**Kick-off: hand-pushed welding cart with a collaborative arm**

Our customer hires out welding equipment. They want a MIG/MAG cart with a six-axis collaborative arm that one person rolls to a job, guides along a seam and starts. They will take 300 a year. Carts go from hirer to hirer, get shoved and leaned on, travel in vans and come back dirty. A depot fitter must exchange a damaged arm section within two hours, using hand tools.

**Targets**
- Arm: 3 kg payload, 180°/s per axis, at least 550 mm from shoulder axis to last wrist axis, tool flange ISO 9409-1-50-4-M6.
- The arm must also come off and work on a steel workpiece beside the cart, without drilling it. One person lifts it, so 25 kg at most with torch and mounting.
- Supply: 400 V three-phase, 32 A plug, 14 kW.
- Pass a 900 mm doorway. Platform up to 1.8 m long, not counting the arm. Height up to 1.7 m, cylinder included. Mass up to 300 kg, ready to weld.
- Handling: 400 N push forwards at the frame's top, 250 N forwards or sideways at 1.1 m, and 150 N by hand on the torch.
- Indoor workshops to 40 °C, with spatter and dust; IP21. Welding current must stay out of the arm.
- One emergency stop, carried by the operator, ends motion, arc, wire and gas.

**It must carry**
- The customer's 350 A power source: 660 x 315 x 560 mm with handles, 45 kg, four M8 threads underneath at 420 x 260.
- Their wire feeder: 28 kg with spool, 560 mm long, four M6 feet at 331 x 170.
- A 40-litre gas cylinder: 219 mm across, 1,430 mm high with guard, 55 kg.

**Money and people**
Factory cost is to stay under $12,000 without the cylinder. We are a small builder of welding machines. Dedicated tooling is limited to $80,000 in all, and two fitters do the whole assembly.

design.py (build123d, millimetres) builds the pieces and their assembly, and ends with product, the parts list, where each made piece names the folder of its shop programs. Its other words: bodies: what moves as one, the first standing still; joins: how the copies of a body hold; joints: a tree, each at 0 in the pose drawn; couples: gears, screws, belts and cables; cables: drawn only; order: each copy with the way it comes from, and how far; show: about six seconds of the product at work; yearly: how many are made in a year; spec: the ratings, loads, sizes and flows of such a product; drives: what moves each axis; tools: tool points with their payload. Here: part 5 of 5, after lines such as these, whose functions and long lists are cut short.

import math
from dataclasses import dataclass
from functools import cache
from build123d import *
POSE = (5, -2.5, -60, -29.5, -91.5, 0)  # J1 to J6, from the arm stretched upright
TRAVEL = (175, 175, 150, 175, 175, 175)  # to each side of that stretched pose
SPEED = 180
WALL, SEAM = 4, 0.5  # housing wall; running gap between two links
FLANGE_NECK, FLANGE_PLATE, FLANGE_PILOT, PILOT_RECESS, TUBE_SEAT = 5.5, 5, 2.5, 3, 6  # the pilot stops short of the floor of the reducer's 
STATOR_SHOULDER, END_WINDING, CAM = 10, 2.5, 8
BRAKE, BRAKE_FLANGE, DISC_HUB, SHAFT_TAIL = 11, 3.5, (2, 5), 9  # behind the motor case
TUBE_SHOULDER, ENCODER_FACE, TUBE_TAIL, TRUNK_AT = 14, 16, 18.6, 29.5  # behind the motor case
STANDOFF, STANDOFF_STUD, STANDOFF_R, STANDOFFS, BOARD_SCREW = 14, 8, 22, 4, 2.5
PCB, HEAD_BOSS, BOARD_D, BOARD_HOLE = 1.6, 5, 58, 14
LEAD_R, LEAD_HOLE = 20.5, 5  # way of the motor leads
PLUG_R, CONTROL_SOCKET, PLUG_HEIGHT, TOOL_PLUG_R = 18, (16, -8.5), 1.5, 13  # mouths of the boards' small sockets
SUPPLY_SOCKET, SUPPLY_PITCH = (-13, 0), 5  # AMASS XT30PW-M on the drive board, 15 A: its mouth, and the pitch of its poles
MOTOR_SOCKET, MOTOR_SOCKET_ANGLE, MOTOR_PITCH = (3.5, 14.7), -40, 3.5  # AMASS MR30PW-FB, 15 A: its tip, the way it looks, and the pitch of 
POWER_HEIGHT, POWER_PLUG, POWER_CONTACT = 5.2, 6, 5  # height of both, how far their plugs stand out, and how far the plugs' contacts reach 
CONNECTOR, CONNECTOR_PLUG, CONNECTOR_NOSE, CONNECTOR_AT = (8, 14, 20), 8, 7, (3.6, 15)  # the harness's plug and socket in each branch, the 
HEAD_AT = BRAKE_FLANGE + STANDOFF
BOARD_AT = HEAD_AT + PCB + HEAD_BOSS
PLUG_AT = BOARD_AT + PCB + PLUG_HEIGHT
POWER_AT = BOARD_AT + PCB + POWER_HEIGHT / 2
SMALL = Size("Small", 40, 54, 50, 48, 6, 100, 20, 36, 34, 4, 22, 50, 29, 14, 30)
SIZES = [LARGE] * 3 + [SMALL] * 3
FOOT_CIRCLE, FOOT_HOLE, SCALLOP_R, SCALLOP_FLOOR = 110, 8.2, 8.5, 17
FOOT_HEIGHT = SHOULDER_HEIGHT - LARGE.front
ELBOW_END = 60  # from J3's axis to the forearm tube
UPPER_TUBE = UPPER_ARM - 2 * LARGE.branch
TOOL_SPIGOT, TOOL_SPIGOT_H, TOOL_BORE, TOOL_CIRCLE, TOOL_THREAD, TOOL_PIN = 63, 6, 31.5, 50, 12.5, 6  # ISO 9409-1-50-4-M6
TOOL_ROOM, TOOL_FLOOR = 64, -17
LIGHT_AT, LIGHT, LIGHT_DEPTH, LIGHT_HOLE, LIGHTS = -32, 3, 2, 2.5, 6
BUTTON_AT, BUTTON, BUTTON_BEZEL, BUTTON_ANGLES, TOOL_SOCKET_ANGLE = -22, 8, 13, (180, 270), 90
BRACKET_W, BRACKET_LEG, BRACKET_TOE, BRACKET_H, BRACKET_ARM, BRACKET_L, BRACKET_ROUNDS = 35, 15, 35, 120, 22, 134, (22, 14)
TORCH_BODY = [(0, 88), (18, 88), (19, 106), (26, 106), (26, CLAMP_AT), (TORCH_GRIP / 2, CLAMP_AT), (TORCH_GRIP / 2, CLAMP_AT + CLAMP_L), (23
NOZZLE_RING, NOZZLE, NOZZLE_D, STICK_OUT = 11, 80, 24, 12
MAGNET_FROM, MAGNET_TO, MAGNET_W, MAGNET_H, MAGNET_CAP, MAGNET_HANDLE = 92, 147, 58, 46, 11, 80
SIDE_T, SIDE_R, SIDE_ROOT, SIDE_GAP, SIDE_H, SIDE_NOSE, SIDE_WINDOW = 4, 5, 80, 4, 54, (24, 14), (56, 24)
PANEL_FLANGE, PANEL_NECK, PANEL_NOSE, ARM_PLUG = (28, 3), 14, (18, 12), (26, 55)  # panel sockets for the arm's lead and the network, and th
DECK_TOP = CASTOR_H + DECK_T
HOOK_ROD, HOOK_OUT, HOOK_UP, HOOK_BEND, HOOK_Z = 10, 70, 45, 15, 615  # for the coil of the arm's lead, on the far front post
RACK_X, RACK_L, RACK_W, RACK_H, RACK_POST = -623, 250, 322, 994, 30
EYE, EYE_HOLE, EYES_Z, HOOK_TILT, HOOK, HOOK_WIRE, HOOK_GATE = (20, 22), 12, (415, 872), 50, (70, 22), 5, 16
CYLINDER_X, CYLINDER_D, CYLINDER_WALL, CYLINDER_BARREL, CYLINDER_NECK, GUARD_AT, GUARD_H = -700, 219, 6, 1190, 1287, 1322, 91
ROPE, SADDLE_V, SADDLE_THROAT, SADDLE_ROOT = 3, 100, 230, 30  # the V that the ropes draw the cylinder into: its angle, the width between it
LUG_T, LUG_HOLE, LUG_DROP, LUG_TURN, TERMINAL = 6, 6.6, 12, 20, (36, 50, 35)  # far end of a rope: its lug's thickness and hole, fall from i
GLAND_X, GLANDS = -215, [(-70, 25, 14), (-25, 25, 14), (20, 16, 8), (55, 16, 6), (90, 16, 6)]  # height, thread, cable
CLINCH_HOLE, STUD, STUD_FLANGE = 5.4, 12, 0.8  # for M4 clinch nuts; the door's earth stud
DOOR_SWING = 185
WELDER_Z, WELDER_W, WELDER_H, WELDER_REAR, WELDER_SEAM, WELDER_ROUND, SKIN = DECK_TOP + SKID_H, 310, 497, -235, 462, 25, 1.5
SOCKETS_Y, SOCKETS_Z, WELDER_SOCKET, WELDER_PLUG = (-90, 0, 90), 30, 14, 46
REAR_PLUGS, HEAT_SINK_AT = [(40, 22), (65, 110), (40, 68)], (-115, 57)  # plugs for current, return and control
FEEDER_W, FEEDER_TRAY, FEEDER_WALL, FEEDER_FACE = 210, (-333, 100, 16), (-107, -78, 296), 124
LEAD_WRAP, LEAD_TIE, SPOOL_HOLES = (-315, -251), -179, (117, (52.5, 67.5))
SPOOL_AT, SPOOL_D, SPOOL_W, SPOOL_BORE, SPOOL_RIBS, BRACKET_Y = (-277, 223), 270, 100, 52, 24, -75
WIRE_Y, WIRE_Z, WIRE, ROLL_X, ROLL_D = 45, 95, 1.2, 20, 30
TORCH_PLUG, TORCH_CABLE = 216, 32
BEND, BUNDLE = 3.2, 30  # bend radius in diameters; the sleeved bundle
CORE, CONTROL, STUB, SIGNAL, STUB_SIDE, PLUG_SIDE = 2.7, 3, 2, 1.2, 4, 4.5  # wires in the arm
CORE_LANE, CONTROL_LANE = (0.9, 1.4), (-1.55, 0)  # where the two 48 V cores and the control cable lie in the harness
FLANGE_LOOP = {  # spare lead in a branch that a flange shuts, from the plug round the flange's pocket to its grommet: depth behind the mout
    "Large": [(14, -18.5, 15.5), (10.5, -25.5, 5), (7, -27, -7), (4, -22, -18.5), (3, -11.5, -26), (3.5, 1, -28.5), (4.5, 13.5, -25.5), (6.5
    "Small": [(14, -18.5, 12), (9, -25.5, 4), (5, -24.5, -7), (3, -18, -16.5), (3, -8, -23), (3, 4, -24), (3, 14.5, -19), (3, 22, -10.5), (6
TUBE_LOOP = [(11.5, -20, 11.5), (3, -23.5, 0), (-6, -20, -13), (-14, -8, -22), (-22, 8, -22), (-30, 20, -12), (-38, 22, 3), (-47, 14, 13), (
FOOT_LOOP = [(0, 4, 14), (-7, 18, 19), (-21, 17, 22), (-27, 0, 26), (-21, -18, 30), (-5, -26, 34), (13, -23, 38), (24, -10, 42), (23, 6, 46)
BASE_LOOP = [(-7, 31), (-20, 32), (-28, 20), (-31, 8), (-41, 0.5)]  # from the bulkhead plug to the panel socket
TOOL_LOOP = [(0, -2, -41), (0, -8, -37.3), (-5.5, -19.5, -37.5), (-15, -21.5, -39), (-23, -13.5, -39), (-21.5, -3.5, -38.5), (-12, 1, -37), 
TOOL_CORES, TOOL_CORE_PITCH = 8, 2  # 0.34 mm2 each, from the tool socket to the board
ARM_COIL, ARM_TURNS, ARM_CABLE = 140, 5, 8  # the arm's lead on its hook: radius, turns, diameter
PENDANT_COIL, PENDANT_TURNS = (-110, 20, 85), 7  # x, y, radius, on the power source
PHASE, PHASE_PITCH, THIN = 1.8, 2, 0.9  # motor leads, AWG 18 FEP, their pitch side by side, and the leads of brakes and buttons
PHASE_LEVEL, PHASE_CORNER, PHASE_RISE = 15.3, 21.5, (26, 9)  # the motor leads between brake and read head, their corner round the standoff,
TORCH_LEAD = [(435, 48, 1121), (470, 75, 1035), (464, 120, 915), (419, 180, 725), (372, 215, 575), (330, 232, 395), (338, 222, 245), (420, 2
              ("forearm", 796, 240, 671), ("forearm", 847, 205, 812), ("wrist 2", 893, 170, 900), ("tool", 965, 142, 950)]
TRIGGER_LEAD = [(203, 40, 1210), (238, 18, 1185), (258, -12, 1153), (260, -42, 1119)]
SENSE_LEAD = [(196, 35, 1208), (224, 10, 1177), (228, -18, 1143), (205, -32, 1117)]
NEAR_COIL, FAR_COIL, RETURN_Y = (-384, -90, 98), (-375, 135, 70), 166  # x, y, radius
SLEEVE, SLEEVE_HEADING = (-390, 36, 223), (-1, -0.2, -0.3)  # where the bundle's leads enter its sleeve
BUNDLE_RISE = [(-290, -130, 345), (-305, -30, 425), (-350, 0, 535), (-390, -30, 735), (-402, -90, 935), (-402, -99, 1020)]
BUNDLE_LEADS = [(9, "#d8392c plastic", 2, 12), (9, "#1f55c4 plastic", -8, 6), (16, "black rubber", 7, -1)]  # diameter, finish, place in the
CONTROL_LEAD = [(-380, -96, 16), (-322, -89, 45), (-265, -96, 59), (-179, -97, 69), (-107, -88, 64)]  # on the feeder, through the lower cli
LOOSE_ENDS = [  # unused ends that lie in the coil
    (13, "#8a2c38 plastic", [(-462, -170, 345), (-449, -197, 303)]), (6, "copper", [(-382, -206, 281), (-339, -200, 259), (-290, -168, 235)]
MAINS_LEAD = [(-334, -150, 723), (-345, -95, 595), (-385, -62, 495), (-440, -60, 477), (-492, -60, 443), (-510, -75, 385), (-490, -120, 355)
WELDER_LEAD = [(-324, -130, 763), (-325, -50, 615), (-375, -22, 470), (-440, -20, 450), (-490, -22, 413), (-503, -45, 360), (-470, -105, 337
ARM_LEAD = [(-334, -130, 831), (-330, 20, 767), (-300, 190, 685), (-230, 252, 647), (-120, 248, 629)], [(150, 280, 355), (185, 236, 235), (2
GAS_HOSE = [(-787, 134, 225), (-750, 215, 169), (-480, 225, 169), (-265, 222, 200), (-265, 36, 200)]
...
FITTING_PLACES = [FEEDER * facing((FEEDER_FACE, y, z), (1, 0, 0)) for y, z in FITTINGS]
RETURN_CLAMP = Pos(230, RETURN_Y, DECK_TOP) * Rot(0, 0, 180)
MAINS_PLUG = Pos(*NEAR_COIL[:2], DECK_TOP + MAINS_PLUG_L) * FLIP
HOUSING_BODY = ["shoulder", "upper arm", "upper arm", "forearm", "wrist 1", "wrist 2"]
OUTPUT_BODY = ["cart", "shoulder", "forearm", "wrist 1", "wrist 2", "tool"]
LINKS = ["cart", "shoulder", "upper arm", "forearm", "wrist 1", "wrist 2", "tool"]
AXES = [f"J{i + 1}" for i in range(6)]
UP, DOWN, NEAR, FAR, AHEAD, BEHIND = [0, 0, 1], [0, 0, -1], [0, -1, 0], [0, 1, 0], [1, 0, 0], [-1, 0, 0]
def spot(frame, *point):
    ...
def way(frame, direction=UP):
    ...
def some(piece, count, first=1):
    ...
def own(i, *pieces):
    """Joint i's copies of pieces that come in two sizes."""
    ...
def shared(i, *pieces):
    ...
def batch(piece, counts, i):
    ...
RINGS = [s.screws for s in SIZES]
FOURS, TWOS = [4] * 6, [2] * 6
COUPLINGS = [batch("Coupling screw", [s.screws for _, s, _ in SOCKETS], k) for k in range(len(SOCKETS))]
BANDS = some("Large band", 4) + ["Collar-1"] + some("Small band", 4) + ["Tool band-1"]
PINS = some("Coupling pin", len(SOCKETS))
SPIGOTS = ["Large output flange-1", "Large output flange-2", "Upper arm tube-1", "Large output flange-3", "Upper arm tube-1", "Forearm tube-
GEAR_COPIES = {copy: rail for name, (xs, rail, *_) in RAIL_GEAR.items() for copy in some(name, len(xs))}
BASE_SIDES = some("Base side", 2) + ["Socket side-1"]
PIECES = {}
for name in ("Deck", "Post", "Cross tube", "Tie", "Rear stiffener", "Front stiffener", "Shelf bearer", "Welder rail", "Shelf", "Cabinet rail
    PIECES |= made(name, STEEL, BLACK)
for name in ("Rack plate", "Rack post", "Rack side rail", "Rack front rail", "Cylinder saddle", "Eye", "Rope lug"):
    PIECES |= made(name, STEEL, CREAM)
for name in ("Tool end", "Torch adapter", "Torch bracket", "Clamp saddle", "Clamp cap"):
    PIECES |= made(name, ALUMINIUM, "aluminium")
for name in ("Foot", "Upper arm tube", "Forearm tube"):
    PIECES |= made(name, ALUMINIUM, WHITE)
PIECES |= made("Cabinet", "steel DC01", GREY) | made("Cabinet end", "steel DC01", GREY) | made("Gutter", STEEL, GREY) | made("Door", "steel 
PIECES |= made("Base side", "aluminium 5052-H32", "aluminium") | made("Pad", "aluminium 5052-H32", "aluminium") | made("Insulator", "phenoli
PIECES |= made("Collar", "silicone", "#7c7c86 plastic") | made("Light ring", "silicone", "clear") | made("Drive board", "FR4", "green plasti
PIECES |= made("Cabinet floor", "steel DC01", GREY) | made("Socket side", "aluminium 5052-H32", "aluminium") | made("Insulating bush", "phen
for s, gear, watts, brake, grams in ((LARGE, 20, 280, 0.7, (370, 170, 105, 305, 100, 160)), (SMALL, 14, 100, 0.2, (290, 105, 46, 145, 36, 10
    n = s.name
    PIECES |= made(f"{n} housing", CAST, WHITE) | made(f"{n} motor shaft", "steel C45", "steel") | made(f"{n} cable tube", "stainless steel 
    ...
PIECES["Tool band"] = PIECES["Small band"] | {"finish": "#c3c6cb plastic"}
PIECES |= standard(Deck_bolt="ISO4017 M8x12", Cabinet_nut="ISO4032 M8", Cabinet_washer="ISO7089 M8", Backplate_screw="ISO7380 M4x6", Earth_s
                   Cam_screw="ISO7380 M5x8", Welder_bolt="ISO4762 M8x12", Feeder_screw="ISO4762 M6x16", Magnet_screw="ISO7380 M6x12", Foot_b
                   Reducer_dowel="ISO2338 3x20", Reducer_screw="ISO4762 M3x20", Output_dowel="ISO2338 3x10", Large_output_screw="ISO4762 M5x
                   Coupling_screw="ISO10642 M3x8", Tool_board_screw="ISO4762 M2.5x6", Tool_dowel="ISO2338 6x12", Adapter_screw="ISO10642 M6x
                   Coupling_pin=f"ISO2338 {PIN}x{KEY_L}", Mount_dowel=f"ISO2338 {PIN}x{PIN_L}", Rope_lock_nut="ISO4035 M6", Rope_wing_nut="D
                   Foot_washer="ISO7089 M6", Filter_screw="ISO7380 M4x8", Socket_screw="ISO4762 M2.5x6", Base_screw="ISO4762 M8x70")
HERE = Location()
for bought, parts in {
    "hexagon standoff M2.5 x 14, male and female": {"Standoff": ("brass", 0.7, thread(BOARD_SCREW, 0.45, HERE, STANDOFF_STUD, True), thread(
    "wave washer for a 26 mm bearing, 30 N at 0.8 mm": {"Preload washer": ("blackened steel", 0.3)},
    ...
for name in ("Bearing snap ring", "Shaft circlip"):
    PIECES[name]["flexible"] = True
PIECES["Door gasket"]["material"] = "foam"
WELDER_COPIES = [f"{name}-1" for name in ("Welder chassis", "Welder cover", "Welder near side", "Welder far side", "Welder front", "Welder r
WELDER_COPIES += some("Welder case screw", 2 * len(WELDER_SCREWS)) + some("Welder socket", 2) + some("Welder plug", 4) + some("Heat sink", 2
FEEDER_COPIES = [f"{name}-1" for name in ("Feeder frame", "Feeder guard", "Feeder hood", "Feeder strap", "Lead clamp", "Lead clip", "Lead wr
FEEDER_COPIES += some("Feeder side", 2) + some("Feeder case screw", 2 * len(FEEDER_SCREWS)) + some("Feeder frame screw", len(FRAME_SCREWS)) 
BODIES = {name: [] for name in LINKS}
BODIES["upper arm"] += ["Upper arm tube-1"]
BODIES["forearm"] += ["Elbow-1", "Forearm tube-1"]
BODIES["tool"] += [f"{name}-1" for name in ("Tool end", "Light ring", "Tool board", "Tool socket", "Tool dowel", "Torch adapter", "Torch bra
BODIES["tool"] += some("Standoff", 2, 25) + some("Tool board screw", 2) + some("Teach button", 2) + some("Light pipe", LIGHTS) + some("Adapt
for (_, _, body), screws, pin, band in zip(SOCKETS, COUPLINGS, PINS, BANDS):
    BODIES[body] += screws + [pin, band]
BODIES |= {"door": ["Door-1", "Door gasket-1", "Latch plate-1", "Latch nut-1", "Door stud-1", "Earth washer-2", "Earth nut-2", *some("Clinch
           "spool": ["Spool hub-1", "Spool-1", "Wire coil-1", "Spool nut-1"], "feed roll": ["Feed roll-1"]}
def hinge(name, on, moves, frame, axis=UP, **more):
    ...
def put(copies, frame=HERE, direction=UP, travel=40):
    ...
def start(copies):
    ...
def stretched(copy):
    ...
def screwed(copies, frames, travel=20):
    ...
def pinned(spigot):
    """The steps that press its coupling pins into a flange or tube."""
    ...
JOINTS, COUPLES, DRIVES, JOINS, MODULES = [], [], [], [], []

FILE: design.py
for i, (axis, s, j) in enumerate(zip(AXES, SIZES, JOINT)):
    inner, outer = batch("Bearing inner ring", TWOS, i), batch("Bearing outer ring", TWOS, i)
    housing, case, stator, rotor, shaft, plate, flange, tube, cam = own(i, "housing", "motor case", "stator", "rotor", "motor shaft", "bearing plate", "output flange", "cable tube", "wave generator")
    reducer_dowel, output_dowel, motor_ring, output_ring, grommet = shared(i, "Reducer dowel", "Output dowel", "Motor encoder ring", "Output encoder ring", "Cable grommet")
    preload, snap_ring, seal, circlip, tube_inner, tube_outer = shared(i, "Preload washer", "Bearing snap ring", "Shaft seal", "Shaft circlip", "Tube bearing inner ring", "Tube bearing outer ring")
    socket, plug, socket_screw, guide = shared(i, "Harness socket", "Harness plug", "Socket screw", "Harness guide")
    output_seal, = own(i, "output seal")
    flange_screws = batch(f"{s.name} output screw", [s.screws] * 3, i % 3)
    BODIES[HOUSING_BODY[i]] += [housing, case, stator, plate, preload, snap_ring, seal, reducer_dowel, socket, plug, socket_screw, guide, output_seal, *own(i, "circular spline", "brake", "cap seal", "cap", "rim"), *shared(i, "Encoder head", "Drive board"), *outer,
                                *batch("Reducer screw", RINGS, i), *batch("Standoff", FOURS, i), *batch("Board screw", FOURS, i), *batch("Rim screw", FOURS, i)]
    BODIES[OUTPUT_BODY[i]] += [flange, tube, tube_inner, grommet, output_dowel, output_ring, *own(i, "flexspline"), *flange_screws]
    BODIES[f"{axis} rotor"] = [shaft, rotor, cam, circlip, motor_ring, tube_outer, *own(i, "brake disc"), *inner]
    JOINTS += [hinge(axis, LINKS[i], LINKS[i + 1], j, DOWN if i < 2 else UP, range=[-TRAVEL[i] - POSE[i], TRAVEL[i] - POSE[i]]), hinge(f"{axis} motor", HOUSING_BODY[i], f"{axis} rotor", j)]
    COUPLES += [{"follows": f"{axis} motor", "drive": axis, "ratio": -s.ratio, "between": [cam, *own(i, "flexspline")], "unit": True}]
    DRIVES += [{"joint": axis, "by": [stator, rotor], "rated": s.rated, "peak": s.peak, "speed": SPEED, "brake": True}]
    JOINS += [[stator, case, "glue"], [rotor, shaft, "glue"], [motor_ring, shaft, "press"], [tube, flange, "press"], [output_ring, tube, "press"], [reducer_dowel, housing, "press"], [output_dowel, *own(i, "flexspline"), "press"],
              [inner[0], shaft, "press"], [inner[1], shaft, "press"], [outer[0], plate, "press"], [seal, plate, "press"], [tube_outer, motor_ring, "press"], [tube_inner, tube, "press"], [grommet, tube, "press"],
              [cam, shaft, "press"], [output_seal, housing, "press"]]
    front, rear = (lambda copies, travel=40: put(copies, j, UP, travel)), (lambda copies, travel=40: put(copies, j, DOWN, travel))
    MODULES.append({"group": f"{axis} module", "steps": [
        start(housing), front(reducer_dowel, 70),
        {"group": f"{axis} motor", "steps": [
            start(case), front(preload, 60), front(stator, 50),
            {"group": f"{axis} shaft", "steps": [start(shaft), front(rotor, 60), rear([inner[1], outer[1]])]}, front(f"@{axis} shaft", 70),
            {"group": f"{axis} plate", "steps": [start(plate), front([inner[0], outer[0]]), front(snap_ring), front(seal)]}, front(f"@{axis} plate"), front(cam), front(circlip),
            rear(own(i, "brake", "brake disc"), 50), rear(batch("Standoff", FOURS, i), 50),
            # The shaft stands on its nose while the encoder's hub is pressed on, so that no force passes through its bearings.
            {"group": f"{axis} encoder", "steps": [start(motor_ring), rear([tube_inner, tube_outer])]}, rear(f"@{axis} encoder")]},
        # The output dowel is pressed in on the bench, while an anvil in the empty cup backs the flexspline's floor.
        {"group": f"{axis} reducer", "steps": [start(own(i, "flexspline", "circular spline")), front(output_dowel)]},
        front(f"@{axis} motor", 110), front(f"@{axis} reducer", 60), front(batch("Reducer screw", RINGS, i), 70), front(output_seal),
        # A sleeve backs the tube bearing's inner ring from the rear while the cable tube goes in.
        {"group": f"{axis} output", "steps": [start(flange), *pinned(flange), rear(tube), front(grommet)]}, front(f"@{axis} output", 120), front(flange_screws),
        put(socket, j, AHEAD), rear(socket_screw), rear(output_ring), rear(shared(i, "Encoder head")), rear(guide), rear(shared(i, "Drive board")), rear(batch("Board screw", FOURS, i)),
        # The motor's plug is pushed home along the board before the supply's, whose red stub then lies beside its way.
        rear(own(i, "cap seal")), rear(own(i, "cap")), rear(own(i, "rim")), rear(batch("Rim screw", FOURS, i))]})
for k, (swivel, axle) in enumerate(zip(SWIVELS, AXLES), 1):
    BODIES |= {f"fork {k}": [f"Castor fork-{k}"], f"wheel {k}": [f"Castor wheel-{k}"]}
    JOINTS += [hinge(f"swivel {k}", "cart", f"fork {k}", swivel * Pos(0, 0, SWIVEL)), hinge(f"castor {k}", f"fork {k}", f"wheel {k}", axle)]
for k, magnet in enumerate(MAGNETS, 1):
    BODIES[f"magnet handle {k}"] = [f"Magnet spindle-{k}", f"Magnet handle-{k}"]
    JOINTS += [hinge(f"magnet {k}", "cart", f"magnet handle {k}", magnet * Pos(MAGNET_R, 0, MAGNET_H), range=[0, 180], holds_by=[f"Magnet spindle-{k}", f"Magnet-{k}"])]
JOINTS += [hinge("latch", "door", "latch", LATCH, range=[0, 90], holds_by=["Latch handle-1", "Latch plate-1"]), hinge("door", "cart", "door", HINGES[0], DOWN, range=[0, DOOR_SWING], after={"latch": 90}),
           hinge("spool", "cart", "spool", SPOOL, holds_by=["Spool hub-1", "Feeder frame-1"]), hinge("wire feed", "cart", "feed roll", FEED_ROLL)]
DRIVES += [{"joint": "wire feed", "by": ["Feed motor-1", "Feed roll-1"], "rated": 3, "peak": 6, "speed": 1400}]


def welds(*pairs):
    """MIG fillet and butt welds, each of the first copies to each of the second; the saddles are stitched to their rails."""
    return [[a, b, "weld"] for firsts, seconds in pairs for a in firsts for b in seconds]


JOINS += welds((["Deck-1"], some("Cross tube", 2) + some("Tie", 2) + some("Rear stiffener", 2) + some("Front stiffener", 2) + some("Welder rail", 2)),
               (["Cross tube-1", "Cross tube-3"], some("Post", 2)), (["Cross tube-2", "Cross tube-4"], some("Post", 2, 3)), (["Cross tube-1"], some("Rear stiffener", 2) + some("Tie", 2)), (["Cross tube-2"], some("Front stiffener", 2) + some("Tie", 2)),
               (some("Cabinet rail", 2), ["Post-1", "Post-3"]), (some("Shelf bearer", 2), ["Cross tube-3", "Cross tube-4", "Shelf-1"]),
               (["Rack plate-1"], some("Rack post", 4)), (some("Rack side rail", 2), ["Rack post-1", "Rack post-3"]), (some("Rack side rail", 2, 3), ["Rack post-2", "Rack post-4"]), (some("Rack front rail", 2), ["Rack post-3", "Rack post-4"]),
               (some("Cylinder saddle", 2), some("Rack post", 4)), *[([f"Cylinder saddle-{k}"], [f"Rack front rail-{k}", f"Rack side rail-{k}", f"Rack side rail-{k + 2}"]) for k in (1, 2)],
               (["Post-4"], ["Lead hook-1"]), (["Rack post-1"], some("Eye", 2)), (["Rack post-2"], some("Rope lug", 2)),
               (["Pad-1"], BASE_SIDES), (["Cabinet-1", "Gutter-1"], ["Cabinet end-1", "Cabinet floor-1"]), (["Cabinet-1"], ["Gutter-1"] + some("Cabinet stud", 8)), (["Door-1"], ["Door stud-1"]))
PLUGGED = some("Rear stiffener", 2) + some("Front stiffener", 2) + 2 * some("Shelf bearer", 2) + 2 * some("Welder rail", 2) + some("Rack post", 4)
TUBE_PLUGS = [copy for name in TUBE_ENDS for copy in some(name, 4)]
JOINS += [[plug, tube, "press"] for plug, tube in zip(TUBE_PLUGS, PLUGGED)]
JOINS += [[pipe, "Tool end-1", "glue"] for pipe in some("Light pipe", LIGHTS)] + [[nut, sheet, "press"] for nut, sheet in zip(some("Clinch nut", 24), ["Backplate-1"] * 8 + [sheet for sheet in ("Cabinet-1", "Door-1", "Cabinet-1", "Cabinet floor-1") for _ in range(4)])]
JOINS += [[f"Magnet-{k}", "Deck-1", "magnet"] for k in (1, 2, 3)] + [[f"Snap hook-{k}", f"Eye-{k}", "linked"] for k in (1, 2)]
JOINS += [[copy, f"DIN rail-{rail + 1}", "clamp"] for copy, rail in GEAR_COPIES.items()] + [["Door gasket-1", "Door-1", "glue"], ["Pendant magnet-1", "Post-2", "magnet"]]
JOINS += [[pin, spigot, "press"] for pin, spigot in zip(PINS, SPIGOTS)] + [[dowel, "Pad-1", "press"] for dowel in some("Foot dowel", 2)] + [[f"Bush cap-{k}", f"Insulating bush-{k}", "press"] for k in range(1, 5)]
JOINS += [[dowel, host, "press"] for dowel, host in zip(some("Mount dowel", 5), ["Torch adapter-1"] * 2 + ["Clamp saddle-1"] * 3)]
JOINS += [["Gas cylinder-1", "Rack plate-1", "rests"], ["Return clamp-1", "Deck-1", "rests"], ["Mains plug-1", "Deck-1", "rests"], ["Tool dowel-1", "Tool end-1", "press"], ["Torch-1", "Clamp saddle-1", "clamp"], ["Torch-1", "Clamp cap-1", "clamp"]]


def coupled(k):
    mouth, s, _ = SOCKETS[k]
    return screwed(COUPLINGS[k], [mouth * p for p in coupling_screws(s)], 60) + [stretched(BANDS[k])]


def plugged(i):
    """The next link's plug goes in through joint i's open branch and onto its socket, while the loop in its lead lets that link wait 80 mm off."""
    return {"put": shared(i, "Harness plug"), "path": [way(CONNECTORS[i], (0, 0, -CONNECTOR_NOSE - 0.3)), way(JOINT[i], (40, 0, 0))]}


def hooked(k):
    """The open hook goes over its eye and is turned home; then its gate shuts."""
    hook, (length, wide) = HOOKS[k - 1], HOOK
    return [{"put": [f"Snap hook-{k}"], "turn": {"at": spot(hook, wide / 2, 0, 0), "axis": way(hook), "angle": 90}, "path": [way(hook, (0, (wide - length) / 2, 0)), way(hook, (0, 0, 40))]}, put(f"Hook gate-{k}", hook)]


def castor_bolt(k):
    """It comes in from the side, past the wheel."""
    swivel = SWIVELS[k // 4]
    side = (swivel.inverse() * Pos(*CASTOR_BOLTS[k])).position.Y
    return {"put": [f"Deck bolt-{k + 1}"], "path": [[0, 0, -16], way(swivel, (0, math.copysign(45, side), 0))]}


ORDER = [
    {"group": "chassis", "steps": [
        start("Deck-1"), put(some("Cross tube", 2), HERE, DOWN), put(some("Tie", 2) + some("Rear stiffener", 2) + some("Front stiffener", 2), HERE, DOWN, 60), put(some("Welder rail", 2)),
        put(["Post-1", "Post-3"], HERE, NEAR, 60), put(["Post-2", "Post-4"], HERE, FAR, 60), put(some("Cabinet rail", 2), HERE, NEAR), put(some("Cross tube", 2, 3), travel=60), put(some("Shelf bearer", 2)), put("Shelf-1"), put("Lead hook-1", HERE, FAR)]},
    start("@chassis"),
    *[put([f"Castor plate-{k}", f"Castor fork-{k}", f"Castor wheel-{k}"], HERE, DOWN) for k in range(1, 5)], *[castor_bolt(k) for k in range(len(CASTOR_BOLTS))],
    {"group": "rack", "steps": [start("Rack plate-1"), put(some("Rack post", 2, 3)), put(some("Rack front rail", 2), HERE, AHEAD), put(some("Cylinder saddle", 2), HERE, BEHIND, 60), put(some("Rack post", 2), HERE, BEHIND),
                                put(some("Rack side rail", 2), HERE, NEAR), put(some("Rack side rail", 2, 3), HERE, FAR), put(some("Eye", 2), HERE, NEAR), put(some("Rope lug", 2), HERE, BEHIND)]},
    put("@rack"), put(some("Deck bolt", 4, 17)), *hooked(1), *hooked(2), *[put(plug, end) for plug, end in zip(TUBE_PLUGS, sum(TUBE_ENDS.values(), []))],
    put(FEEDER_COPIES), put(some("Feeder screw", 4), HERE, DOWN), put(["Spool-1", "Wire coil-1"], HERE, FAR, 140), put("Spool nut-1", HERE, FAR), put("Torch plug-1", HERE, AHEAD),
    put(WELDER_COPIES, HERE, AHEAD, 700), put(some("Welder bolt", 4), HERE, DOWN, 80),
    {"group": "backplate", "steps": [
        start("Backplate-1"), put(some("Clinch nut", 8), HERE, FAR), put(some("DIN rail", 2), HERE, NEAR), put(some("Backplate screw", 4), HERE, NEAR), *[put(copy, HERE, AHEAD, 240) for copy in GEAR_COPIES], put("Controller-1", HERE, NEAR), put(some("Backplate screw", 4, 5), HERE, NEAR)]},
    {"group": "cabinet", "steps": [
        start("Cabinet-1"), put(some("Cabinet stud", 4), HERE, FAR), put(some("Cabinet stud", 4, 5), HERE, NEAR), put(some("Clinch nut", 4, 9) + some("Clinch nut", 4, 17), HERE, AHEAD), put("Cabinet end-1"),
        {"group": "floor", "steps": [start("Cabinet floor-1"), put(some("Clinch nut", 4, 21))]}, put("@floor", HERE, DOWN), put("Gutter-1", HERE, NEAR),
        put(some("Large gland", 2) + some("Small gland", 3) + ["Earth stud-1"], HERE, FAR), put("Earth washer-1", HERE, NEAR, 200), put(some("Large gland nut", 2) + some("Small gland nut", 3) + ["Earth nut-1"], HERE, NEAR, 200),
        put(some("Cabinet nut", 4, 5), HERE, NEAR, 200), put("@backplate", HERE, NEAR, 200), put(some("Cabinet nut", 4, 9), HERE, NEAR, 200),
        {"put": ["Main switch-1"], "path": [[30, 0, 0], [0, -140, 0]]}, put("Switch handle-1", HERE, BEHIND),
        put("Network socket-1", NETWORK), {"put": ["Socket nut-1"], "path": [[30, 0, 0], [0, -90, 0]]}, put("Network cap-1", NETWORK),
        put("Outlet filter-1", VENTS[0]), put(some("Filter screw", 4), VENTS[0]), put("Filter fan-1", VENTS[1], UP, 70), put(some("Filter screw", 4, 5), VENTS[1])]},
    put("@cabinet", HERE, NEAR), put(some("Cabinet washer", 4), HERE, FAR, 20), put(some("Cabinet nut", 4), HERE, FAR, 20),
    {"group": "door", "steps": [
        start("Door-1"), put(some("Clinch nut", 4, 13), HERE, AHEAD), put("Door stud-1", HERE, FAR), put("Door gasket-1", HERE, FAR), put("Earth washer-2", HERE, FAR), put("Earth nut-2", HERE, FAR), put(["Latch plate-1", "Latch handle-1", "Keys-1"], HERE, NEAR), put("Latch nut-1", HERE, FAR), put("Latch cam-1", HERE, FAR), put("Cam screw-1", HERE, FAR)]},
    {"put": ["@door"], "path": [[-10, 0, 0], [0, -40, 0]]}, *[put([f"Hinge leaf-{k}", f"Door leaf-{k}"], HERE, BEHIND) for k in (1, 2)], put(some("Hinge screw", 8), HERE, BEHIND),
    put(["Button box-1", "Stop button-1", "Pendant magnet-1"], HERE, FAR),
    {"group": "base", "steps": [
        # The pad is drilled, tapped and reamed once its sides are welded on, so that the dowels keep their pitch.
        start("Pad-1"), put(BASE_SIDES, HERE, DOWN), put("Arm socket-1", ARM_SOCKET), {"put": ["Socket nut-2"], "path": [way(ARM_SOCKET, (0, 0, -20)), [0, 0, -60]]},
        *[put([f"{part}-{k}" for part in ("Magnet", "Magnet cap", "Magnet plate", "Magnet spindle", "Magnet handle")], m, AHEAD, 70) for k, m in enumerate(MAGNETS, 1)],
        *screwed(some("Magnet screw", 12), [m * p for m in MAGNETS for p in MAGNET_HOLES]), put(some("Foot dowel", 2)), put("Insulator-1"), put("Base plug-1", HERE, DOWN, 80), put("Foot-1"), put(some("Insulating bush", 4), travel=80), put(some("Foot washer", 4), travel=80), put(some("Foot bolt", 4), travel=100), put(some("Bush cap", 4), travel=80)]},
    put("@base"), put(some("Base screw", 2), travel=80), put("Arm plug-1", ARM_SOCKET),
    *MODULES, *[{"group": tube.lower(), "steps": [start(f"{tube}-1"), *pinned(f"{tube}-1")]} for tube in ("Upper arm tube", "Forearm tube")],
    put("@J1 module"), *coupled(0), {"group": "upper arm", "steps": [start("@J2 module"), plugged(1), put("@upper arm tube", BRANCH[1]), *coupled(2)]},
    plugged(0), put("@upper arm", BRANCH[0]), *coupled(1), *[{"group": f"{AXES[i]} plugged", "steps": [start(f"@{AXES[i]} module"), plugged(i)]} for i in range(2, 6)],
    put("@J3 plugged", BRANCH[1]), *coupled(4), put("Elbow-1", JOINT[2]), *coupled(3),
    put("@forearm tube", ELBOW, AHEAD), *coupled(5), put("@J4 plugged", ELBOW, AHEAD), *coupled(6), put("@J5 plugged", JOINT[3]), *coupled(7), put("@J6 plugged", JOINT[4]), *coupled(8),
    {"group": "tool end", "steps": [
        start("Tool end-1"), *screwed(["Teach button-1", "Teach button-2", "Tool socket-1"], [TOOL * p for p in radial(SMALL.r, (*BUTTON_ANGLES, TOOL_SOCKET_ANGLE), BUTTON_AT)]),
        put(some("Standoff", 2, 25), TOOL, DOWN), put("Tool board-1", TOOL, DOWN), put(some("Tool board screw", 2), TOOL, DOWN), *screwed(some("Light pipe", LIGHTS), LIGHT_PIPES), stretched("Light ring-1"), put("Tool dowel-1", TOOL)]},
    put("@tool end", TOOL), *coupled(9),
    {"group": "saddle", "steps": [start("Clamp saddle-1"), put(some("Mount dowel", 2, 3), CLAMP, DOWN), put("Mount dowel-5", CLAMP)]},
    {"group": "torch mount", "steps": [
        start("Torch adapter-1"), put(some("Mount dowel", 2), TOOL), put("Torch bracket-1", TOOL), put(some("Bracket screw", 2), TOOL), put("@saddle", CLAMP), put(some("Clamp screw", 2), CLAMP, DOWN)]},
    put("@torch mount", TOOL), put(some("Adapter screw", 4), TOOL),
    put(["Torch-1", "Diffuser-1", "Nozzle-1"], CLAMP), put("Clamp cap-1", CLAMP), put(some("Clamp screw", 4, 3), CLAMP),
    put(["Gas cylinder-1", "Valve guard-1", "Cylinder valve-1"], HERE, BEHIND, 300), put("Regulator-1", GUARD, FAR), put("Return clamp-1", HERE, FAR), put("Mains plug-1"),
    *[{"group": f"rope {k}", "steps": [start(f"Rope terminal-{k}"), put(f"Rope lock nut-{k}", LUGS[0])]} for k in (1, 2)], *[put(f"@rope {k}", LUGS[0], DOWN, 20) for k in (1, 2)], put(some("Rope wing nut", 2), LUGS[0]),
]


# ================================================================ cables
def stations(points):
    """(body, place) for points (x, y, z) on the cart, or (body, x, y, z)."""
    return [(p[0], Vector(p[1:])) if isinstance(p[0], str) else ("cart", Vector(*p)) for p in points]


def cable(d, finish, marks):
    return {"d": d, "finish": finish, "through": [[body, [round(v, 2) for v in at], [round(v, 4) for v in Vector(*heading).normalized()]] for body, at, heading in marks]}


def curve(points, first=None, last=None):
    """A smooth way through points; first and last are its headings at the plugs."""
    marks = stations(points)
    legs = [(b - a).normalized() for (_, a), (_, b) in zip(marks, marks[1:])]
    headings = [first or legs[0], *[a + b for a, b in zip(legs, legs[1:])], last or legs[-1]]
    return [(body, at, Vector(*heading).normalized()) for (body, at), heading in zip(marks, headings)]


def lead(d, finish, points, first=None, last=None):
    """A lead that hangs in a smooth curve."""
    return cable(d, finish, curve(points, first, last))


def runs(d, points):
    """A way in straight runs, with bends of three diameters and a little more at its corners."""
    marks = stations(points)
    legs = [(b - a).normalized() for (_, a), (_, b) in zip(marks, marks[1:])]
    radius, laid = BEND * d, [(*marks[0], legs[0])]
    for (body, at), a, b in zip(marks[1:], legs, legs[1:]):
        turn = math.radians(a.get_angle(b)) / 2
        if turn < 0.2:
            laid += [(body, at, a + b)]
            continue
        reach, rise = radius * math.tan(turn), radius / math.cos(turn) - radius
        laid += [(body, at - a * reach, a), (body, at + (b - a).normalized() * rise, a + b), (body, at + b * reach, b)]
    laid += [(*marks[-1], legs[-1])]
    return [mark for mark, before in zip(laid, [None] + laid) if not before or (mark[1] - before[1]).dot(Vector(*mark[2])) > 0.3]


def wire(d, finish, points):
    return cable(d, finish, runs(d, points))


def backward(marks):
    return [(body, at, -heading) for body, at, heading in marks[::-1]]


def lane(marks, point):
    """The way of one core beside the middle of the harness. It ends abreast of that point, and does not twist."""
    ahead, moved = marks[-1][2], []
    shift = point - marks[-1][1]
    shift -= ahead * shift.dot(ahead)
    for body, at, heading in marks[::-1]:
        shift, ahead = shift - (ahead + heading) * shift.dot(heading) / (1 + ahead.dot(heading)), heading
        moved.insert(0, (body, at + shift, heading))
    return moved


def on(body, frame, *points):
    return [(body, *spot(frame, *p)) for p in points]


def coil(x, y, r, zs, angles, step=45):
    steps = abs(angles[1] - angles[0]) // step
    between = lambda ends, k: ends[0] + (ends[1] - ends[0]) * k / steps
    return [tuple(spot(Pos(x, y, between(zs, k)), *polar(r, between(angles, k)))) for k in range(steps + 1)]


def beside(points, v, y):
    """Corners (x, z) of a run, moved to its right by v and laid at y."""
    legs = [(b - a).normalized() for a, b in zip(points, points[1:])]
    moved = [p + (a + b).cross(Vector(UP)) * v / (1 + a.dot(b)) for p, a, b in zip(points, legs[:1] + legs, legs + legs[-1:])]
    return [(p.X, y, p.Y) for p in moved]


def through_joint(i, v, y):
    """Joint i's own harness: from its output, through the cable tube and over the board, to the socket in its branch."""
    s = SIZES[i]
    over = beside([Vector(0, 0), Vector(0, TRUNK_AT), *harness_slope(s)], v, y)[:-1]
    return on(OUTPUT_BODY[i], OUTPUT[i], (-v, y, s.output - FLANGE_PILOT)) + on(HOUSING_BODY[i], REAR[i], *over) + on(HOUSING_BODY[i], CONNECTORS[i], (-v, y, CONNECTOR[2]))


def from_plug(i, loop, end):
    """From the plug in joint i's branch, through its loop, to the axis of the next link at that depth."""
    s, body = SIZES[i], HOUSING_BODY[i]
    points = on(body, REAR[i], *[(s.branch - depth, y, s.rear + up) for depth, y, up in (*loop, (end, 0, 0))])
    return curve(on(body, CONNECTORS[i], (0, -CONNECTOR[1] / 2, CONNECTOR_PLUG / 2)) + points, way(REAR[i], NEAR), way(REAR[i], AHEAD))


def arm_harness(d, v, y):
    """One core, from plug to plug, between the base's socket and the last joint. Every lead has a loop of 80 mm or more at its plug."""
    joints = [runs(d, through_joint(i, v, y)) for i in range(5)]
    forearm = backward(runs(d, through_joint(2, v, y)[::-1] + on("forearm", ELBOW, (-v, y, -25), (25, y, v), (ELBOW_END, y, v))))
    in_flange = lambda i, onward: lane(from_plug(i, FLANGE_LOOP[SIZES[i].name], SEAM), onward[0][1]) + onward
    in_tube = lambda i, point: lane(from_plug(i, TUBE_LOOP, -UPPER_TUBE / 2), point)
    middle = Vector(spot(BRANCH[1], v, y, UPPER_TUBE / 2))
    foot = curve(on("cart", FOOT, (0, 0, 4), *FOOT_LOOP, (0, 0, FOOT_HEIGHT - SEAM)), UP, UP)
    level = SIDE_GAP + SIDE_H / 2
    base = curve([spot(BULKHEAD, -18, 0, -PLUG_DROP), *on("cart", BASE, *[(*p, level) for p in BASE_LOOP]), spot(ARM_SOCKET, 0, 0, -PANEL_NECK)], way(BULKHEAD, BEHIND), way(ARM_SOCKET))
    return [lane(base, Vector(spot(ARM_SOCKET, v, y, 0))), lane(foot, joints[0][0][1]) + joints[0], in_flange(0, joints[1]), in_tube(1, middle) + backward(in_tube(2, middle))[1:],
            in_tube(3, forearm[0][1]) + forearm, in_flange(4, joints[3]), in_flange(5, joints[4])]


def motor_lead(k):
    """Corners of lead -1, 0 or 1: out of the motor case in a bundle, round a standoff, to which it is tied, up through the board's notch and into its plug."""
    dx, dy = polar(PHASE_PITCH / math.sqrt(3), 90 + 120 * k)
    level, x, y = PHASE_LEVEL - dx, PHASE_RISE[0] + dy, PHASE_RISE[1] + k * PHASE_PITCH
    pole = Vector(MOTOR_SOCKET) + Vector(polar(k * MOTOR_PITCH, MOTOR_SOCKET_ANGLE + 90))
    turn = pole.X + (y - pole.Y) / math.tan(math.radians(MOTOR_SOCKET_ANGLE))
    end = pole - Vector(polar(POWER_CONTACT, MOTOR_SOCKET_ANGLE))
    return [(dx, LEAD_R + dy, END_WINDING - STATOR_SHOULDER), (dx, LEAD_R + dy, level), (PHASE_CORNER + dy, LEAD_R + dy, level), (x, y, level), (x, y, POWER_AT), (turn, y, POWER_AT), (end.X, end.Y, POWER_AT)]


# Supply rails
#   400 V 3~ 32 A: mains plug, 5 x 4 mm2 lead, main switch, terminals, C32 breaker, welder's contactor, power source. Leads of several cores are drawn as one
#   Earth: from the terminals by 4 mm2 wire to the cabinet's stud and on to the door's; in their leads to power source and controller; by the weld studs to backplate and frame.
#   230 V 6.5 A: one phase from the terminals, C10 breaker, controller.
#   48 V drives, 6 A in welding; 28 A while all six motors run at their rating at once, which lasts one move, and 42 A for a second. The C25 breaker lets both pass and guards the 30 A plugs.
#     Controller, breaker, two contactors, arm terminals with the brake chopper, arm lead, socket in the base, base plug; 0 V comes back from the terminals by a black 6 mm2 wire;
#     then a red and a black 2.5 mm2 FEP core through all joints, with a 30 A connector in each branch. No board carries its neighbours' current: a 1 mm2 FEP stub a pole,
#     crimped into that connector's socket, feeds each board's keyed XT30 plug (15 A, 30 A peak) and its 10 A slow fuse (7 A rated, 12 A at peak torque).
#     Each motor's three AWG 18 leads end in a keyed MR30 plug (15 A, 30 A peak) and carry 7 A rated, 12 A at peak torque. Logic, safe line and CAN have a small plug of their own.
#   48 V logic, 2 A, never switched: controller, C2 breaker, the grey control cable (logic, safe line, CAN pair, return); processors, encoders and the tool board.
#   48 V safe line, 0.7 A: from the logic's breaker through the safety relay; it is the only supply of gate drivers and brakes.
#   24 V 1.5 A for the tool: the tool board's converter, a self-resetting fuse, eight 0.34 mm2 cores, tool socket. Both outputs limit their own current and clamp a coil.
#   24 V 2 A: controller, safety relay, contactor coils, pendant, filter fan. 24 V 5 A: power source, control lead of the bundle, feed motor and gas valve.
#   Welding current, 350 A: power source, bundle, Euro socket, torch lead, contact tip; back by the return clamp and its lead.
#   Gas: cylinder, regulator, blue hose through the bundle, the feeder's valve, Euro socket, torch lead, nozzle.
# Drivers and inputs
#   Each joint's drive board: a three-phase bridge with a shunt and amplifier in each leg (orange, yellow and brown leads), a switch for its brake (two blue leads), 3.3 V and SPI for both encoders (grey lead).
#   The CAN pair runs from the controller by the arm terminals to every board. The tool board reads both teach buttons, lights the ring and serves the tool socket.
#   The power source drives its fan, the feed motor and the gas valve; the controller commands it by the signal lead.
#   Programs, speeds, weaves, faults and the joint whose brake is released are set in a browser, on a laptop at the cabinet's network socket; the door stays locked.
# Heat: the cabinet takes 80 W in welding and 200 W at most. The fan's 43 m3/h through both filters and the walls carry 18 W/K, so it stands 4 to 11 K above the shop.
# Stop circuit
#   Two channels from the stop button on the pendant, which the operator carries on 5 m of lead, to the safety relay. With no software between, it opens both 48 V contactors,
#   the safe line (torque off, brakes shut) and the welder's contactor (arc, wire feed and gas off). It resets only when the mirror contacts of all three have closed;
#   the controller then ramps the 48 V up. The chopper stays on the arm's side and takes what the motors return.
#   While it is held, the pendant's brake release feeds the safe line with the contactors open, so that one chosen joint can be moved by hand.
RUBBER, RED, BLUE_LEAD, GREY_LEAD = "black rubber", "#d8392c plastic", "#1f55c4 plastic", "#5d686e plastic"
CABLES = [cable(d, finish, marks) for d, finish, v, y in ((CORE, RED, *CORE_LANE), (CORE, RUBBER, CORE_LANE[0], -CORE_LANE[1]), (CONTROL, GREY_LEAD, *CONTROL_LANE)) for marks in arm_harness(d, v, y)]
CABLES += [cable(CONTROL, GREY_LEAD, backward(runs(CONTROL, through_joint(5, 0, 0)))
                 + curve(on("tool", TOOL, (0, 0, TOOL_MOUTH - SEAM), *TOOL_LOOP) + on("tool", TOOL_BOARD, (TOOL_PLUG_R, 0, -PLUG_HEIGHT - 0.2)), way(TOOL), way(TOOL, AHEAD)))]
for body, rear, connector, s in zip(HOUSING_BODY, REAR, CONNECTORS, SIZES):  # stubs from the harness's socket to the board
    notch = harness_slope(s)[0].X + 1
    for side, finish in ((1, RED), (-1, RUBBER)):
        y, pole = side * STUB_SIDE, side * SUPPLY_PITCH / 2
        over = [(notch, y), (STUB, y), (SUPPLY_SOCKET[0] + POWER_PLUG, pole), (SUPPLY_SOCKET[0] - POWER_CONTACT, pole)]
        CABLES += [wire(STUB, finish, on(body, connector, (0, y, CONNECTOR[2])) + on(body, rear, *[(*p, POWER_AT) for p in over]))]
    CABLES += [wire(SIGNAL, GREY_LEAD, on(body, connector, (0, -STUB_SIDE - STUB, CONNECTOR[2])) + on(body, rear, (notch, CONTROL_SOCKET[1], PLUG_AT), (*CONTROL_SOCKET, PLUG_AT)))]
for body, rear in zip(HOUSING_BODY, REAR):
    for k, finish in zip((-1, 0, 1), ("orange plastic", "yellow plastic", "brown plastic")):
        CABLES += [wire(PHASE, finish, on(body, rear, *motor_lead(k)))]
    for x, y in ((-0.5, -23), (0.5, -24)):
        CABLES += [wire(THIN, BLUE_LEAD, on(body, rear, (-2.5, y, BRAKE / 2), (-2.5, y, HEAD_AT + 2), (x - PLUG_SIDE, y, BOARD_AT), (x - PLUG_SIDE, y, PLUG_AT), (x - PLUG_SIDE, -PLUG_R, PLUG_AT)))]
    CABLES += [wire(SIGNAL, GREY_LEAD, on(body, rear, (PLUG_SIDE, -23, HEAD_AT + PCB), (PLUG_SIDE, -23, PLUG_AT), (PLUG_SIDE, -PLUG_R, PLUG_AT)))]
TOOL_LEVEL, TOOL_WAY = TOOL_FLOOR - STANDOFF - PCB - PLUG_HEIGHT, BOARD_HOLE / 2 - 3.5  # of the leads under the tool board, and through its middle

CABLES += [wire(THIN, GREY_LEAD, on("tool", TOOL * Rot(0, 0, angle), (SMALL.r - 10, y, BUTTON_AT), (TOOL_WAY, y, BUTTON_AT), (TOOL_WAY, y, TOOL_LEVEL), (TOOL_PLUG_R, y, TOOL_LEVEL))) for angle in BUTTON_ANGLES for y in (-0.5, 0.5)]
for k in range(TOOL_CORES):
    place = k - (TOOL_CORES - 1) / 2
    y = place * (SIGNAL + 0.05)
    CABLES += [wire(SIGNAL, RED if k == TOOL_CORES - 1 else GREY_LEAD, on("tool", TOOL * Rot(0, 0, TOOL_SOCKET_ANGLE), (SMALL.r - 10, 0.55 * y, BUTTON_AT + (-1) ** k), (TOOL_WAY, y, BUTTON_AT), (TOOL_WAY, y, TOOL_LEVEL), (TOOL_PLUG_R, place * TOOL_CORE_PITCH, TOOL_LEVEL)))]

# The torch lead, which holds current, gas and wire; its two control leads; and the welding wire.
CABLES += [lead(TORCH_CABLE, RUBBER, [spot(EURO, 0, 0, 40 + TORCH_PLUG), *TORCH_LEAD, ("tool", *spot(TORCH, 0, 0, TORCH_BODY[0][1]))], AHEAD, way(TORCH)),
           lead(6, RUBBER, [spot(EURO, 0, 48, 62), *TRIGGER_LEAD, spot(FITTING_PLACES[2], 0, 0, 110)], UP, BEHIND), lead(6, RUBBER, [spot(EURO, 0, 48, 54), *SENSE_LEAD, spot(FITTING_PLACES[2], 0, 13, 40)], UP, [-1, -0.3, 0]),
           lead(WIRE, "stainless steel", on("cart", FEEDER, (SPOOL_AT[0], WIRE_Y - 5, SPOOL_AT[1] - WIRE_COIL / 2), (ROLL_X - 60, WIRE_Y, WIRE_Z), (FEEDER_FACE + 54, WIRE_Y, WIRE_Z)), AHEAD, AHEAD),
           lead(WIRE, "stainless steel", on("tool", TORCH * NOZZLE_AT, (0, 0, NOZZLE), (0, 0, NOZZLE_RING + NOZZLE + STICK_OUT)))]

# The sleeved bundle to the feeder, coiled on the deck: current (black), control (grey), gas (blue), and a water hose (red) that this gas-cooled torch leaves unused
CABLES += [lead(BUNDLE, "#3b3c3f rubber", [SLEEVE, *coil(*NEAR_COIL, (DECK_TOP + BUNDLE / 2 + 1, 305), (180, 1710)), *BUNDLE_RISE], SLEEVE_HEADING, UP)]
CABLES += [lead(d, finish, [spot(WELDER_PLUGS[k], 0, 0, WELDER_PLUG), spot(Pos(SLEEVE), 0, y, z)], BEHIND, SLEEVE_HEADING) for k, d, finish, y, z in ((0, 16, RUBBER, 5, -2), (2, 12, GREY_LEAD, -3, 8))]
for d, finish, y, z in BUNDLE_LEADS:
    x0, y0, z0 = BUNDLE_RISE[-1]
    CABLES += [lead(d, finish, [(x0 - z, y0 + y, z0), (x0 + 24 - z, y0 + y, z0 + 80 + z / 2), *on("cart", FEEDER, (-330, LEADS_AT[0] + y, LEADS_AT[1] + z - 7), (-283, LEADS_AT[0] + y, LEADS_AT[1] + z), (-200, LEADS_AT[0] + y + 4, LEADS_AT[1] + z + 2),
                                                                                                   (FEEDER_WALL[0], LEADS_AT[0] + y + 12, LEADS_AT[1] + 1.4 * z))], UP, AHEAD)]
CABLES += [lead(12, GREY_LEAD, [spot(Pos(BUNDLE_RISE[-1]), 9, -6, -50), spot(Pos(BUNDLE_RISE[-1]), 6, -4, 0), *on("cart", FEEDER, *CONTROL_LEAD)], UP, AHEAD)]
CABLES += [lead(4, "white plastic", on("cart", FEEDER * facing((LEAD_TIE, LEADS_AT[0] + 4, LEADS_AT[1] - 2), AHEAD, (0, 1, 0)), *[(polar(18, a)[0], polar(25, a)[1], 0) for a in range(0, 361, 30)]), UP, UP)]  # the tie round them
CABLES += [lead(d, finish, points) for d, finish, points in LOOSE_ENDS]

# Return lead, gas hose and the cylinder's restraints
CABLES += [lead(18, RUBBER, [spot(WELDER_PLUGS[1], 0, 0, WELDER_PLUG), *coil(*FAR_COIL, (WELDER_Z + REAR_PLUGS[1][1], DECK_TOP + 10), (270, -2790)), (-290, 185, DECK_TOP + 10), (-200, RETURN_Y, DECK_TOP + 10), spot(RETURN_CLAMP, 170, 0, 9)], BEHIND, AHEAD),
           wire(9, BLUE_LEAD, [spot(GUARD, 0, 122, OUTLET_Z), spot(GUARD, 0, 160, OUTLET_Z), *GAS_HOSE, spot(Pos(SLEEVE), 0, -6, -7)])]
for hook, terminal in zip(HOOKS, TERMINALS):
    (x, y, z), end = spot(hook, HOOK[0], 0, 0), spot(terminal, 0, 0, -TERMINAL[0] - TERMINAL[2])
    CABLES += [lead(ROPE, "stainless steel", [(x, y, z), (x - 14, y + 42, z), *coil(CYLINDER_X, 0, (CYLINDER_D + ROPE) / 2 + 0.1, (z, end[2]), (230, 180 - LUG_TURN), 10), end], last=way(terminal))]

# Leads that leave the cabinet. The arm's runs outside the stand to its hook, and is 5 m long from there
HANK = [spot(LEAD_HOOK, ARM_CABLE + k * (ARM_CABLE + 0.4) / 8, -polar(ARM_COIL, 45 * k)[1], (HOOK_ROD + ARM_CABLE) / 2 - ARM_COIL + polar(ARM_COIL, 45 * k)[0]) for k in range(8 * ARM_TURNS + 3)]
OUTLETS = [[spot(gland, 0, 0, -8), spot(gland, 0, 0, size + 9)] for gland, (_, size, _) in zip(GLAND_PLACES, GLANDS)]
CABLES += [lead(14, RUBBER, [*OUTLETS[0], *MAINS_LEAD, *coil(*NEAR_COIL, (351, 331), (225, 765)), (-395, -5, 370), (-400, -55, 400), spot(MAINS_PLUG)], FAR, DOWN),
           lead(14, RUBBER, [*OUTLETS[1], *WELDER_LEAD, *coil(*NEAR_COIL[:2], 80, (335, 365), (225, 675)), (-320, -60, 435), (WELDER_BACK, -10, 505)], FAR, AHEAD),
           lead(ARM_CABLE, RUBBER, [*OUTLETS[2], *ARM_LEAD[0], *HANK, *ARM_LEAD[1], spot(ARM_SOCKET, 0, 0, PANEL_FLANGE[1] + ARM_PLUG[1])], FAR, way(ARM_SOCKET, DOWN)),
           lead(6, GREY_LEAD, [*OUTLETS[3], (-326, -120, 845), (-318, 20, 715), (-300, 60, 635), (WELDER_BACK, 60, 615)], FAR, AHEAD),
           lead(6, RUBBER, [*OUTLETS[4], (-318, -130, 890), (-240, -75, 805), *coil(*PENDANT_COIL, (WELDER_Z + WELDER_H + 4 + 6.2 * PENDANT_TURNS, WELDER_Z + WELDER_H + 4), (270, 360 * (PENDANT_TURNS + 1))),
                            (-45, 120, 724), (-110, 205, 723), (-170, 255, 723), (-214, 263, 745), spot(BUTTONS, 0, -BUTTON_BOX[1] / 2, BUTTON_BOX[2] / 2)], FAR, UP)]

# In the cabinet
CABLES += [wire(d, finish, on("cart", CABINET, *points)) for d, finish, points in CABINET_WIRES]
CABLES += [lead(EARTH_WIRE, "#b9b52c plastic", [*on("cart", EARTH, (0, -5, 6.5)), *on("cart", CABINET, *DOOR_STRAP), *on("door", DOOR_EARTH, (0, 0, 40), (0, 0, STUD))], NEAR, NEAR)]

APPROACH, RETREAT = (-54, -37, -56, -21, 20, -11), (35, -12, -37, -17, -36, 10)
SEAM_POSES = [(-44, -27, -72, -48, 11, -7), (-23, -29, -72, -46, -3, -3), (0, -25, -69, -45, -18, 2), (19, -17, -62, -43, -29, 6), (31, -8, -53, -39, -33, 8)]
FEED_STEP = 400
SHOW = [{"move": dict(zip(AXES, APPROACH)), "seconds": 1}, {"move": dict(zip(AXES, SEAM_POSES[0])), "seconds": 0.4},
        *[{"move": {**dict(zip(AXES, pose)), "wire feed": k * FEED_STEP, "spool": -round(k * FEED_STEP * ROLL_D / WIRE_COIL)}, "seconds": 0.8, "steady": True} for k, pose in enumerate(SEAM_POSES[1:], 1)],
        {"move": dict(zip(AXES, RETREAT)), "seconds": 0.4}, {"move": dict.fromkeys(AXES, 0), "seconds": 1}]

# The reducers' peak torques, which lie above the drives' limits, and a hand that pushes the cart by its rack or stand, or drags the arm by its torch
LOADS = [{"joint": axis, "newton_metres": s.peak} for axis, s in zip(AXES, SIZES)]
LOADS += [{"on": "Rack post-1", "newtons": 250, "way": direction, "at": spot(RACK_POSTS[0], 0, 0, RACK_H - 20)} for direction in (AHEAD, FAR)]
LOADS += [{"on": "Cross tube-3", "newtons": 400, "way": AHEAD}, {"on": "Torch bracket-1", "newtons": 150, "way": DOWN, "at": spot(TOOL, -BRACKET_H, 0, BRACKET_L)}]

product = {
    "name": "Mobile cobot welding cart",
    "yearly": 300,
    "pieces": PIECES,
    "bodies": BODIES,
    "joins": JOINS,
    "joints": JOINTS,
    "couples": COUPLES,
    "drives": DRIVES,
    "tools": [{"on": "Tool end-1", "at": spot(TOOL), "payload_kg": 3}],
    "cables": CABLES,
    "order": ORDER,
    "show": SHOW,
    "spec": {"grams": 250000, "volts": 400, "watts": 14000, "ip": 21, "mates": [["Tool end-1", f"PCD {TOOL_CIRCLE}"], ["Foot-1", f"PCD {FOOT_CIRCLE}"]], "loads": LOADS},
}
